**Hand-over after visit: latch for transport cases**

The customer builds plywood and sheet-metal cases for tools and exhibition gear. He wants a pull-action toggle latch: a hand lever on the body that draws the lid down tight and stays shut by itself. He would take most of a run of 300,000 a year, each supplied with its mating half for the lid.

- **Load:** a full case weighs up to 80 kg and may end up hanging from one latch. It must not open or break at 800 N. Daily pull is up to 400 N, with no lasting set.
- **Hand:** closed with one bare hand, at most 60 N at the lever for a 400 N pull.
- **Fit:** his panels are already drilled. The body has two holes 18 mm apart, in line with the pull. The lid has two holes 17 mm apart, across it. From the lid pair to the nearer body hole is anything from 34 to 46 mm. He uses countersunk screws, M4 or 3.5 mm wood screws. Lid and body faces are flush within 0.5 mm.
- **Setting:** the user takes up that spread, and the tightness, without tools. The setting must not drift.
- **Room when shut, both halves, at the longest setting:** 120 mm long, 32 mm wide, 17 mm above the panel.
- **Mass:** 60 g complete, as a case carries up to eight.
- **Duty:** about ten openings a day for five years, in vans and stores, with rain now and then. Nobody will oil it.
- **Cost:** no more than €0.70 to make, packed.

We are a general hardware maker with a toolroom, machining, presses, wire and bar work, plastics moulding, welding, plating and assembly. Castings, forgings, springs, rubber, fasteners and heat treatment come from regular suppliers.

The designer's answer:

**What the case asks of the latch**

The hard case is 80 kg on one latch. I size for 100 kg, 980 N, and take half, 490 N, as the working pull, to give both of the customer's figures about a fifth in hand. The load runs from the lid screws through a catch, a link, the lever and its pivots to the body screws. Each of the two pivots carries 490 N at the limit.

The hand gets 60 N. A lever about 53 mm long working on a 11.8 mm throw gives 53 / 11.8 = 4.5 to 1 when upright, so a plain lever would need 490 / 4.5 = 109 N. The toggle supplies the rest, because its advantage climbs as the three points come into line, and that is where the tension builds. A longer lever would help, but 70 mm would take the whole latch past the 120 mm allowed.

**Getting the pull through the pivot**

To snap past centre, the link's line must cross the lever's pivot axis. A through pin stands in the way: a 5 mm rod passing a 3.6 mm pin stays at least 2.5 + 1.8 = 4.3 mm off its axis and never reaches dead centre. So I pivot the lever on two short rivets, one in each ear of the base, and let the rod run between them. The rolled tails leave 2.9 mm on each side of the rod.

Shut, the pivots and the trunnion both lie 8.1 mm above the panel, and the catch holds the link's bar at 6.8 mm, 29.7 mm ahead of the pivots. That puts the lever atan(1.3 / 29.7) = 2.5° past centre. The pull's line passes 0.37 mm below the pivots, so 490 N gives 180 N·mm towards closed. Flat heels on the lever's arms, 20 to 24 mm behind the pivots, land on the base's floor with about 180 / 22 = 8 N. The lever gives back only 0.008 mm of draw past centre, so a hard joint keeps its tension.

The 1.3 mm drop also covers the panels. With the lid 0.5 mm proud and the reach at its longest, 0.8 mm over 36.7 mm still leaves 1.2°.

**The link and its setting**

A hook bolt would be the cheapest link. In 4.5 mm wire round a 5 mm pin, its pull is 4.75 mm off the wire's centre: 800 × 4.75 / 8.95 = 425 MPa, above the 350 MPa or so at which drawn low-carbon wire yields, so it would start to open. A loop with two threaded legs is strong enough, but the user must then set both legs alike. I choose one M5 rod ending in a closed triangular eye. The thread sees 980 / 14.2 = 69 MPa.

The rod screws through a trunnion that turns in the lever's arms. Unhooked, it is set by half turns of 0.4 mm. Hooked, its straight bar lies in the catch and cannot turn. Unhooked, only friction holds the thread; if it drifts on test, it needs a lock that works without tools. The latch shuts from 7 mm further out to 7.5 mm further in, which is 33.1 to 47.6 mm between the lid's holes and the nearer body hole. Further in, the eye meets the lever's arms.

The eye has 13.8 mm of straight bar and is 28.3 mm wide. Another 5 mm of bar would break the 32 mm limit, so I make the hook 13 mm wide; centred, it bears on straight wire only.

**Strip, and how thick**

Base, lever and keeper are S355 in its cold-forming grade, stamped in progressive dies. At 300,000 a year the dies pay for themselves, and this serves the cost aim. Base and lever in 2 mm strip weigh about 23 g together; 3 mm would add about 12 g and take the latch past 60 g.

The keeper carries the whole pull in bending at the foot of its ramp. In 2 mm strip, 800 N × 5.8 mm on a section 18.7 mm wide gives 372 MPa, already over the 355 MPa yield. In 2.5 mm, 980 N × 5.55 mm gives 279 MPa in bending and 21 in tension. The inside of the bend sees more; I estimate 370 MPa. A 42° ramp lifts the bar into the throat, which is 5 mm wide for the 4.5 mm wire.

The base is a floor with two ears bent up 16.6 mm apart. A rounded relief behind each ear runs in past the start of the bend. The countersinks are 7 mm wide: a 3.5 mm wood screw lies flush and an M4 stands up to 1.2 mm proud, under a trunnion that clears the floor by 1.85 mm.

The lever is one strip bent to a U with its arms on edge, 9.4 mm deep at the pivots and 5 mm at the handle. A straight handle would leave under 2 mm beneath it for a finger. Cranking it up 28° gives 7.6 mm under the bow and a height of 15.1 mm; 40° would use up the 17 mm. A soft PVC skin is moulded over the handle, 1.2 mm thick on most of it.

**Pins that must keep turning**

A plain rivet set through ear and arm would clamp them together. Mine has a 4.6 mm shoulder, 2.4 mm long, that turns in the 2 mm ear, and a 3.6 mm shank that swells tight in the arm. The trunnion has 3.2 mm journals in 3.4 mm holes. Each sees 490 / 8.04 = 61 MPa in shear and, with the barrel pushed to one side, 490 × 1.4 / 3.22 = 213 MPa in bending.

Both are cold headed from C10C. Turning the trunnion from bar would cost a few times as much, and the €0.70 decides against it. The eye bolt is C10C wire too. 4.5 mm is the rolling diameter for M5, so the thread is rolled straight on the wire before the eye is bent and its end butt-welded into the neck. All steel is zinc plated, and the trunnion is tapped 0.1 mm oversize to leave room for it. Nothing is bought finished; the screws are the customer's.

**Putting it together**

The trunnion is 16.5 mm long and the arms stand 12.2 mm apart, so the lever leaves its die with one arm ajar. The trunnion goes in, the arm is pressed shut and its bend coined. Then the grip is moulded on, the lever set between the ears, and the rivets pushed in from outside and set. The eye bolt is screwed in from the front, and the keeper is packed loose.

**Check against the hand-over note**

- **Stays shut by itself:** missed. Without tension only the lever's weight holds it, so it needs the safety catch.
- **800 N without opening or breaking:** missed on opening, as little as 2.9 N at the grip plus friction lifts the lever; breaking is to be tested. I estimate the hook at about 300 MPa there, but the corners of the base's reliefs yield locally, most of all on soft screws.
- **400 N without set:** to be tested. My highest estimate is about 315 MPa, at those same corners. At 490 N that becomes 315 × 490 / 400 = 386 MPa, above the 355 MPa yield, so to have the fifth in hand there too the reliefs need a larger radius.
- **60 N at the lever:** to be tested; I expect about 40 N at 490 N.
- **Hole patterns and screws:** met, 18 and 17 mm, with 4.8 mm holes.
- **34 to 46 mm spread:** met, 33.1 to 47.6 mm.
- **Faces flush within 0.5 mm:** met, at least 1.2° past centre. A lid 1.3 mm proud would leave none.
- **Setting without tools:** met for the spread. On a hard joint a half turn is a coarse step in tightness; that, and whether the setting drifts, is to be tested.
- **Room:** 105 mm long, 28.3 mm wide and 15.1 mm high, all within the limits; to be checked again with the safety catch.
- **Mass:** 53 g, which leaves 7 g for the safety catch; to be weighed with it.
- **Five years, dry pivots, rain:** to be tested.
- **€0.70:** not costed. Stamping, heading and the single adjusting thread serve it.

I accept some limits. The eye goes on and off the hook only with the lever at roughly 45 to 67°, and must be lifted off before the lever is thrown right back. The thread also runs on past the shortest setting at which the latch shuts, so a user can screw the eye in too far. Still open is the other end: nothing stops him unscrewing it past the longest setting, with ever less thread to carry the case, until it comes out. The bolt needs a stop there before release.

Above all, I can't accept that there is no safety catch. Without tension, only its weight keeps the lever down, and even with 800 N hanging on it, 800 × 0.37 / 53 = 5.6 N at the grip, plus friction, lifts the lever and drops the case. With the lid 0.5 mm proud and the reach at its longest, the pull passes only 11.8 × 0.8 / (36.7 + 11.8) = 0.19 mm below the pivots, and 2.9 N plus friction is enough. Before release the lever must get a catch that engages by itself; the model still lacks it. To be worked out are where it holds the lever, a spring that lasts 10 × 365 × 5 = 18,250 openings without oil, and a release for the hand that lifts the lever. It has to fit within 7 g, the 17 mm of height and the €0.70, and closing must stay under 60 N.

design.py (build123d, millimetres) builds the pieces and their assembly, and ends with product, the parts list, where each made piece names the folder of its shop programs. Its other words: bodies: what moves as one, the first standing still; joins: how the copies of a body hold; joints: a tree, each at 0 in the pose drawn; after: joints that move first; holds_by: the pair that keeps a setting, or hand, or load; loose: taken away before the rest moves; stops: copies that meet at the end of a range; order: each copy with the way it comes from, and how far; show: about six seconds of the product at work; stands: false if it is held, hung or bolted down; mounted: what a wall, door or bench holds; set: formed after fitting; comes_out: pulls right out; yearly: how many are made in a year; spec: the ratings, loads, sizes and flows of such a product; turn: leaves its place by turning.

FILE: design.py
from math import acos, asin, atan2, cos, degrees, radians, sin, tan

from build123d import *


T = 2  # sheet of base and lever
PLAY = 0.2  # of a pin that turns in a punched hole
SCREW_HOLE, COUNTERSINK = 4.8, 7
HOLDING_N = 980  # the limit; it is worked at half of this

# Base: x = 0 under the rivets, z = 0 on the mounting face
PIVOT_Z = 8.1
EAR_R, EAR_GAP = 5.5, 16.6
EAR_BEND_R = 1.6  # wide enough for the strip not to crack
EAR_HOLE = 4.8
BASE_REAR, BASE_W, BASE_CORNER_R = 26, 16.6, 1.5
RELIEF_Y, RELIEF_END, RELIEF_R = 5.8, 10.5, 2  # its round corner cuts in past the start of the ears' bends
BASE_HOLE_X, BASE_HOLE_PITCH = 1, 18

# Lever and grip: origin at the knee, x along the raised handle
ARM_GAP, NOSE_R = 12.2, 4.7
ARM_L, THROW = 39, 11.8  # from the rivets to the knee and to the trunnion
KNEE_DROP, CRANK, KNEE_R = 2.5, 28, 9
HEEL_FROM, HEEL_TO = 20, 24  # a flat in each arm's lower edge, which stops the lever on the base
HANDLE_L, HANDLE_W, BOW_R = 13, 5, 3  # the steel in the grip
ARM_HOLE = 3.6
JOURNAL_HOLE = 3.4
SKIN, BOW_SKIN = 1.2, 1.6  # PVC on the steel, and on the back of the bow
MOUTH, MOUTH_SLANT, MOUTH_R = 4.3, 15, 0.5  # the grip's ends, this far from the knee
GRIP_OUTER_R, GRIP_INNER_R, GRIP_EDGE_R = 7, 2.8, 1.9

# Shoulder rivet: turning in the ear; setting swells its solid shank tight in the arm
HEAD_D, HEAD_H, HEAD_RIM = 6, 1, 0.6
SHOULDER_D, SHOULDER_L = EAR_HOLE - PLAY, 2.4  # longer than the ear is thick
TAIL_BORE, ROLL_D = 2.2, 5
BORE_DEPTH = 0.3  # into the arm

# Trunnion
BARREL_D, BARREL_L = 8.5, 11.8
JOURNAL_D, TRUNNION_L = JOURNAL_HOLE - PLAY, 16.5
EDGE_BREAK, LEAD_IN_D = 0.2, 6
ROOT_R = 0.2  # of the journals

# Eye bolt: origin on the trunnion's axis, eye towards -x
THREAD_D, PITCH = 5, 0.8  # ISO 261 M5; the trunnion is tapped 0.1 oversize, which leaves room for the zinc
THREAD_L, BOLT_TAIL, TIP_CHAMFER = 29, 11.5, 0.4
WIRE = 4.5
NECK, REACH = 20.5, 41.5  # to the eye's apex and to its bar
EYE_ANGLE, EYE_R = 40, 5  # each leg from the axis; the bends, at the wire's middle
WELD_D, WELD_AT = 5.2, 1.5  # the bead, this far down the last leg

# Keeper: origin between its holes, hook towards +x
KEEPER_T = 2.5  # heavier than the other strip, as the hook takes the whole pull in bending
KEEPER_HOLE_PITCH, LOBE_R = 17, 5.3
FLANK_ANGLE = 38
RAMP_X, RAMP_R, RAMP_ANGLE, RAMP_L = 7.5, 3, 42, 2.5  # it lifts the eye's bar to the hook
RAMP_W = 15.5  # where its straight begins
HOOK_R, HOOK_ANGLE = 2.5, 100
HOOK_W = 13  # narrowed, so that the eye bears on its straight bar and lifts off freely
LIP_L, LIP_R = 2.6, 2.5
KEEPER_AT = Vector(1.1, -29.2, 0)


def polar(length, angle):
    return Vector(length * cos(radians(angle)), length * sin(radians(angle)))


def near(vertices, *points):
    return [vertices.sort_by_distance(point)[0] for point in points]


def on_arm(along, up=0):
    """A point of the lever's side: along the line from the rivets through the trunnion, and square to it."""
    return polar(along - ARM_L, -CRANK) + polar(up + KNEE_DROP, 90 - CRANK)


def on_nose(point, side):
    """Where an edge from that point meets the lever's nose, above (1) or below (-1)."""
    way = point - on_arm(0)
    return on_arm(0) + polar(NOSE_R, degrees(atan2(way.Y, way.X) + side * acos(NOSE_R / way.length)))


def on_ramp(angle):
    """A place on the keeper's underside, so far round the bend at the foot of its ramp."""
    return Pos(RAMP_X, 0, KEEPER_T + RAMP_R) * Rot(0, -angle, 0) * Pos(0, 0, -RAMP_R - KEEPER_T)


BASE_HOLES = [(BASE_HOLE_X, 0), (BASE_HOLE_X + BASE_HOLE_PITCH, 0)]
LEVER_HOLES = [(on_arm(0), ARM_HOLE), (on_arm(THROW), JOURNAL_HOLE)]
KNEE_MITRE = HANDLE_W / 2 * tan(radians(CRANK / 2))
BOW_X, BOW_Y = HANDLE_L - T - BOW_R, ARM_GAP / 2 - BOW_R  # centre of the bow's bends
EYE_HALF = (REACH - NECK) * tan(radians(EYE_ANGLE))  # to the triangle's corners
FLANK = Vector(0, KEEPER_HOLE_PITCH / 2) + polar(LOBE_R, 90 - FLANK_ANGLE)  # where it leaves the keeper's lobe
WAIST_W = 2 * (FLANK.Y - (RAMP_X - FLANK.X) * tan(radians(FLANK_ANGLE)))  # at the foot of the ramp
THROAT = on_ramp(RAMP_ANGLE) * Pos(RAMP_L, 0, KEEPER_T + HOOK_R)  # the middle of the hook's curl


def base_plan(ear):
    """The base from above, with ears that reach this far from the middle."""
    root, relief = (EAR_R, RELIEF_Y), [(EAR_R + 1.5 * RELIEF_R, RELIEF_Y), (RELIEF_END, BASE_W / 2)]
    with BuildSketch() as plan:
        Polygon((-EAR_R, 0), (BASE_REAR, 0), (BASE_REAR, BASE_W / 2), *relief[::-1], root, (EAR_R, ear), (-EAR_R, ear), align=None)
        fillet(near(plan.vertices(), root, *relief), RELIEF_R)
        fillet(near(plan.vertices(), (BASE_REAR, BASE_W / 2)), BASE_CORNER_R)
        mirror(about=Plane.XZ)
    return plan.sketch


def make_base():
    neck = Plane.YZ.offset(EAR_R + RELIEF_R)
    with BuildPart() as base:
        with BuildSketch(neck):
            RectangleRounded(EAR_GAP + 2 * T, 3 * PIVOT_Z, EAR_BEND_R + T, align=(Align.CENTER, Align.MIN))
            offset(amount=-T, mode=Mode.SUBTRACT)
        extrude(amount=-BASE_REAR)
        with BuildSketch(neck):
            Rectangle(BASE_W, T, align=(Align.CENTER, Align.MIN))
        extrude(amount=BASE_REAR)
        extrude(base_plan(EAR_GAP), PIVOT_Z, dir=(0, 0, 1), mode=Mode.INTERSECT)
        with BuildSketch(Plane.XZ.offset(EAR_GAP / 2), Plane.XZ.offset(-EAR_GAP / 2 - T)), Locations((0, PIVOT_Z)):
            Circle(EAR_R)
            split(bisect_by=Plane.ZX.offset(PIVOT_Z))
        extrude(amount=T)
        with Locations(Plane.XZ), Locations((0, PIVOT_Z)):
            Hole(EAR_HOLE / 2)
        with Locations((0, 0, T)), Locations(BASE_HOLES):
            CounterSinkHole(SCREW_HOLE / 2, COUNTERSINK / 2, counter_sink_angle=90)
    return base.part


def lever_side(end):
    """An arm and the handle as far as x = end, without the holes."""
    knee, heel = Vector(KNEE_MITRE, HANDLE_W / 2), [on_arm(x, T - PIVOT_Z) for x in (HEEL_FROM, HEEL_TO)]
    with BuildSketch() as side:
        Polygon(on_nose(knee, 1), on_nose(heel[0], -1), *heel, -knee, (end, -HANDLE_W / 2), (end, HANDLE_W / 2), knee, align=None)
        fillet(near(side.vertices(), -knee), KNEE_R + HANDLE_W / 2)
        fillet(near(side.vertices(), knee), KNEE_R - HANDLE_W / 2)
        with Locations(on_arm(0)):
            Circle(NOSE_R)
    return side.sketch


def lever_half(ajar=0, slack=0):
    """Half the bow and one arm. An arm that still stands ajar has a straight longer by slack."""
    bend = Axis((BOW_X, BOW_Y, 0), (0, 0, 1))
    outside = Location(bend.position, (0, 0, -ajar)) * Location((-BOW_X - slack, BOW_R + T, 0), (90, 0, 0))
    with BuildPart() as half:
        with Locations((HANDLE_L, 0, 0)):
            Box(T, BOW_Y, HANDLE_W, align=(Align.MAX, Align.MIN, Align.CENTER))
        revolve(half.faces().sort_by(Axis.Y)[-1], bend, 90 - ajar)
        with BuildSketch(outside):
            add(lever_side(BOW_X + slack))
            for centre, d in LEVER_HOLES:
                with Locations(centre):
                    Circle(d / 2, mode=Mode.SUBTRACT)
        extrude(amount=T)
    return half.part


def make_lever():
    with BuildPart() as lever:
        add(lever_half())
        mirror(about=Plane.XZ)
    return lever.part


def make_grip():
    # Soft PVC, moulded over the lever instead of dipped
    end, way = polar(-MOUTH, -CRANK), polar(1, MOUTH_SLANT - CRANK)
    mouth = Plane((end.X, 0, end.Y), z_dir=(way.X, 0, way.Y))
    backed = (Align.MAX, Align.CENTER)
    with BuildPart() as grip:
        with BuildSketch():
            with Locations((HANDLE_L + BOW_SKIN, 0)):
                RectangleRounded(ARM_L, ARM_GAP + 2 * (T + SKIN), GRIP_OUTER_R, align=backed)
            with Locations((HANDLE_L - T - SKIN, 0)):
                RectangleRounded(ARM_L, ARM_GAP - 2 * SKIN, GRIP_INNER_R, align=backed, mode=Mode.SUBTRACT)
        extrude(amount=ARM_L, both=True)
        with BuildSketch(Plane.XZ):
            offset(lever_side(2 * HANDLE_L), SKIN)
        extrude(amount=ARM_GAP, both=True, mode=Mode.INTERSECT)
        split(bisect_by=mouth)
        fillet(grip.edges().filter_by(Axis.Y).sort_by(Axis.X)[-4:], GRIP_EDGE_R)  # runs on round the whole U
        fillet(grip.faces().filter_by(mouth).edges(), MOUTH_R)
        add(make_lever(), mode=Mode.SUBTRACT)
    return grip.part


def make_rivet():
    """z = 0 under the head; its hollow tail is rolled over."""
    arm, roll = -SHOULDER_L - T, (ROLL_D - TAIL_BORE) / 4
    with BuildPart() as rivet:
        with BuildSketch(Plane.XZ):
            with BuildLine():
                crown = TangentArc((0, HEAD_H), (HEAD_D / 2, HEAD_RIM), tangent=(1, 0))
                curl = ThreePointArc((ROLL_D / 2, arm), (ROLL_D / 2 - roll, arm - roll), (TAIL_BORE / 2, arm))
                Polyline(crown @ 1, (HEAD_D / 2, 0), (SHOULDER_D / 2, 0), (SHOULDER_D / 2, -SHOULDER_L),
                         (ARM_HOLE / 2, -SHOULDER_L), (ARM_HOLE / 2, arm), curl @ 0)
                Polyline(curl @ 1, (TAIL_BORE / 2, arm + BORE_DEPTH), (0, arm + BORE_DEPTH), crown @ 0)
            make_face()
        revolve()
    return rivet.part


def make_trunnion():
    with BuildPart() as trunnion:
        Cylinder(BARREL_D / 2, BARREL_L)
        Cylinder(JOURNAL_D / 2, TRUNNION_L)
        ends = trunnion.faces().filter_by(Axis.Z)
        chamfer([face.outer_wire().edge() for face in ends], EDGE_BREAK)
        fillet([wire.edge() for face in ends for wire in face.inner_wires()], ROOT_R)
        with Locations(Plane.ZY.offset(BARREL_D / 2)):
            CounterSinkHole(THREAD_D / 2, LEAD_IN_D / 2, counter_sink_angle=90)
    return trunnion.part


def make_eye_bolt(ajar=0):
    """One wire, its end butt-welded into the neck; before that the last leg stands ajar."""
    root, apex, corner = BOLT_TAIL - THREAD_L, Vector(-NECK, 0), Vector(-REACH, -EYE_HALF)
    end = corner + polar((apex - corner).length, EYE_ANGLE - ajar)
    with BuildPart() as bolt:
        with BuildSketch(Plane.YZ.offset(root)):
            Circle(THREAD_D / 2)
        extrude(amount=THREAD_L)
        chamfer(bolt.edges().sort_by(Axis.X)[-1], TIP_CHAMFER)
        if not ajar:
            with Locations(apex - polar(WELD_AT, EYE_ANGLE)):
                Sphere(WELD_D / 2)
        for half in ([(-REACH, EYE_HALF), apex, (root, 0)], [corner, end]):
            with BuildLine():
                FilletPolyline((-REACH, 0), *half, radius=EYE_R)
            with BuildSketch(Plane.XZ), Locations((-REACH, 0)):
                Circle(WIRE / 2)
            sweep()
    return bolt.part


def keeper_plan():
    """The keeper's plate, as far as the foot of the ramp."""
    with BuildSketch() as plan:
        Polygon((0, 0), (RAMP_X, 0), (RAMP_X, WAIST_W / 2), FLANK, align=None)
        mirror(about=Plane.XZ)
        SlotCenterToCenter(KEEPER_HOLE_PITCH, 2 * LOBE_R, rotation=90)
    return plan.sketch


def make_keeper():
    with BuildPart() as keeper:
        extrude(keeper_plan(), KEEPER_T, dir=(0, 0, 1))
        for part in (0, 0.25, 0.5, 0.75, 1):
            with BuildSketch(on_ramp(part * RAMP_ANGLE) * Plane.YZ.location):
                Rectangle(WAIST_W - part * (WAIST_W - RAMP_W), KEEPER_T, align=(Align.CENTER, Align.MIN))
        loft()
        with BuildSketch(on_ramp(RAMP_ANGLE)):
            Polygon((0, -RAMP_W / 2), (RAMP_L, -HOOK_W / 2), (RAMP_L, HOOK_W / 2), (0, RAMP_W / 2), align=None)
        extrude(amount=KEEPER_T)
        with BuildSketch(on_ramp(RAMP_ANGLE) * Plane.YZ.offset(RAMP_L).location):
            Rectangle(HOOK_W, KEEPER_T, align=(Align.CENTER, Align.MIN))
        revolve(axis=Axis(THROAT.position, (0, -1, 0)), revolution_arc=HOOK_ANGLE)
        with BuildSketch(THROAT * Rot(0, -HOOK_ANGLE, 0) * Pos(0, 0, -HOOK_R - KEEPER_T)) as lip:
            Rectangle(LIP_L, HOOK_W, align=(Align.MIN, Align.CENTER))
            fillet(lip.vertices().group_by(Axis.X)[-1], LIP_R)
        extrude(amount=KEEPER_T)
        with Locations((0, 0, KEEPER_T)), GridLocations(0, KEEPER_HOLE_PITCH, 1, 2):
            CounterSinkHole(SCREW_HOLE / 2, COUNTERSINK / 2, counter_sink_angle=90)
    return keeper.part


# Shut, the arms' heels lie on the base and the trunnion is level with the rivets.
# The hook's throat lies a little lower, which puts the lever 2.5 degrees past dead centre.
PIVOT = Vector(0, 0, PIVOT_Z)
LEVER = Location(PIVOT + (ARM_L, 0, -KNEE_DROP), (0, -CRANK, 0))
TRUNNION = PIVOT + (THROW, 0, 0)
RIVET_Y = ARM_GAP / 2 + T + SHOULDER_L


def droop(lever, bar_z):
    """The bolt's angle below level, with the lever lifted so far and the eye's bar at that height."""
    return degrees(asin((PIVOT_Z + polar(THROW, lever).Y - bar_z) / REACH))


DROOP = droop(0, WIRE / 2)  # unhooked, the eye lies on the mounting face and hangs no lower
BOLT = Location(TRUNNION, (0, -DROOP, 0))
BOLT_AXIS = BOLT.x_axis.direction

# The keeper's place in use, with the bar lying in its throat.
# Half a turn of the bolt then takes up the pins' play and gives the pull, which the shut lever keeps within 0.01 mm.
SEAT_Z = THROAT.position.Z
SEAT_X = THROW - polar(REACH, droop(0, SEAT_Z)).X + WIRE / 2
TO_SEAT = Vector(SEAT_X - HOOK_R - THROAT.position.X, 0, 0) - KEEPER_AT

OPEN, DROP, OVER = 110, 55, 192.7  # the lever thrown open; where the eye drops over the hook; against the front of the base
HANGING, FOLDED = -3.9, 174.8  # the bolt down on the base's front edge; the eye swung back onto the grip
ASIDE = 30
PER_MM = 360 / PITCH


def pose(lever, bar_z, seconds, steady=False):
    return {"move": {"lever": lever, "swing": lever + DROOP - droop(lever, bar_z)}, "seconds": seconds, "steady": steady}


if __name__ == "__main__":
    rivet = make_rivet()
    assembly = Compound(children=[
        make_base(),  # Base-1
        LEVER * make_lever(),  # Lever-1
        LEVER * make_grip(),  # Grip-1
        *[Location((0, side * RIVET_Y, PIVOT_Z), (-90 * side, 0, 0)) * rivet for side in (-1, 1)],  # Rivet
        BOLT * Rot(90, 0, 0) * make_trunnion(),  # Trunnion-1
        BOLT * make_eye_bolt(),  # Eye bolt-1
        Location(KEEPER_AT) * make_keeper(),  # Keeper-1
    ])

SHEET_STEEL = {"material": "structural steel S355", "finish": "zinc steel"}  # as strip for cold forming, S355MC
WIRE_STEEL = {"material": "cold-heading steel C10C", "finish": "zinc steel"}
M5 = {"d": THREAD_D, "pitch": PITCH}
product = {
    "name": "Pull-action toggle latch",
    "yearly": 300000,
    "pieces": {
        "Base": {"folder": "base", **SHEET_STEEL},
        "Lever": {"folder": "lever", **SHEET_STEEL, "set": True},
        "Grip": {"folder": "grip", "material": "PVC", "finish": "#bc2622 plastic"},  # a soft, plasticised grade
        "Rivet": {"folder": "rivet", **WIRE_STEEL, "set": True},
        "Trunnion": {"folder": "trunnion", **WIRE_STEEL,
                     "threads": [{"male": False, **M5, "from": [-BARREL_D / 2, 0, 0], "to": [BARREL_D / 2, 0, 0]}]},
        "Eye bolt": {"folder": "eye_bolt", **WIRE_STEEL,
                     "threads": [{"male": True, **M5, "from": [BOLT_TAIL, 0, 0], "to": [BOLT_TAIL - THREAD_L, 0, 0]}]},
        "Keeper": {"folder": "keeper", **SHEET_STEEL}},
    "bodies": {"base": ["Base-1"], "lever": ["Lever-1", "Grip-1", "Rivet-1", "Rivet-2"],
               "trunnion": ["Trunnion-1"], "bolt": ["Eye bolt-1"], "keeper": ["Keeper-1"]},
    "joins": [["Grip-1", "Lever-1", "overmould"], ["Rivet-1", "Lever-1", "stake"], ["Rivet-2", "Lever-1", "stake"]],
    "joints": [
        # Shut, the lever is held on its stop past dead centre by the eye's pull; only unhooked is it held by hand
        {"name": "lever", "type": "hinge", "on": "base", "moves": "lever", "at": PIVOT, "axis": [0, -1, 0],
         "range": [0, OVER], "after": {"swing": FOLDED}, "holds_by": "hand"},
        # The eye swings freely at any reach; only to fold right back must the bolt's tail be flush in the barrel
        {"name": "swing", "type": "hinge", "on": "lever", "moves": "trunnion", "at": TRUNNION, "axis": [0, 1, 0],
         "range": [HANGING, FOLDED], "after": {"reach": -360 * ((BOLT_TAIL - BARREL_D / 2) // PITCH)}, "holds_by": "hand"},
        # Unhooked and lifted, the eye is set by half turns; hooked, it can't turn.
        {"name": "reach", "type": "screw", "on": "trunnion", "moves": "bolt", "at": TRUNNION, "axis": BOLT_AXIS, "pitch": PITCH,
         "range": [-PER_MM * (BOLT_TAIL + BARREL_D / 2 + PITCH), PER_MM * (THREAD_L - BOLT_TAIL - BARREL_D / 2)],
         "after": {"lever": 90, "swing": 120}, "comes_out": True},
        {"name": "keeper", "type": "turn-slide", "on": "base", "moves": "keeper", "at": KEEPER_AT + (THROAT.position.X, -HOOK_W / 2, 0),
         "axis": TO_SEAT.normalized(), "about": [0, 0, 1], "range": {"slide": [0, 2 * TO_SEAT.length], "turn": [0, ASIDE]},
         "after": {"swing": FOLDED, "keeper.turn": ASIDE}, "loose": True}],
    "stops": [*({"joint": "lever", "at": at, "between": ["Lever-1", "Base-1"]} for at in (0, OVER)),
              {"joint": "swing", "at": HANGING, "between": ["Eye bolt-1", "Base-1"]},
              {"joint": "swing", "at": FOLDED, "between": ["Eye bolt-1", "Grip-1"]}],
    "order": [
        {"put": ["Base-1"]},
        {"group": "lever", "steps": [
            {"put": ["Trunnion-1"]},
            {"put": ["Lever-1"], "path": [[0, (ARM_GAP - TRUNNION_L) / 2 - PLAY, 0], [0, 0, 15]]},  # one arm ajar, then closed and coined
            {"put": ["Grip-1"], "from": [1, 0, 0], "travel": 25}]},  # moulded in place, not pushed on
        {"put": ["@lever"], "from": [0, 0, 1], "travel": 20},
        {"put": ["Rivet-1"], "from": [0, -1, 0], "travel": 10},
        {"put": ["Rivet-2"], "from": [0, 1, 0], "travel": 10},
        {"put": ["Eye bolt-1"], "from": -BOLT_AXIS, "travel": 45},  # screwed in
        {"put": ["Keeper-1"], "from": [0, 0, 1], "travel": 15}],  # packed loose with the latch
    "show": [
        pose(OPEN, 18, 1.2),
        {"move": {"keeper.slide": TO_SEAT.length / 4, "keeper.turn": ASIDE}, "seconds": 0.5},
        {"move": {"keeper.slide": TO_SEAT.length, "keeper.turn": 0}, "seconds": 0.8},
        pose(DROP, 16, 0.8),
        pose(DROP, SEAT_Z, 0.5),
        *(pose(DROP * step / 4, SEAT_Z, 0.35, steady=True) for step in (3, 2, 1, 0)),
        pose(0, SEAT_Z, 0.8)],
    "stands": False,
    "mounted": ["Base-1", "Keeper-1"],  # in use, each by two screws of the installation
    "spec": {
        "size": [84.5, None, 15.1],
        "grams": 53,
        "mates": [["Base-1", f"holes {BASE_HOLE_PITCH}"], ["Keeper-1", f"holes {KEEPER_HOLE_PITCH}"]],
        "loads": [{"on": "Eye bolt-1", "newtons": HOLDING_N, "way": -BOLT_AXIS, "at": TRUNNION - BOLT_AXIS * REACH},
                  {"on": "Keeper-1", "newtons": HOLDING_N, "way": [1, 0, 0], "at": KEEPER_AT + THROAT.position + (HOOK_R, 0, 0)}]},
}
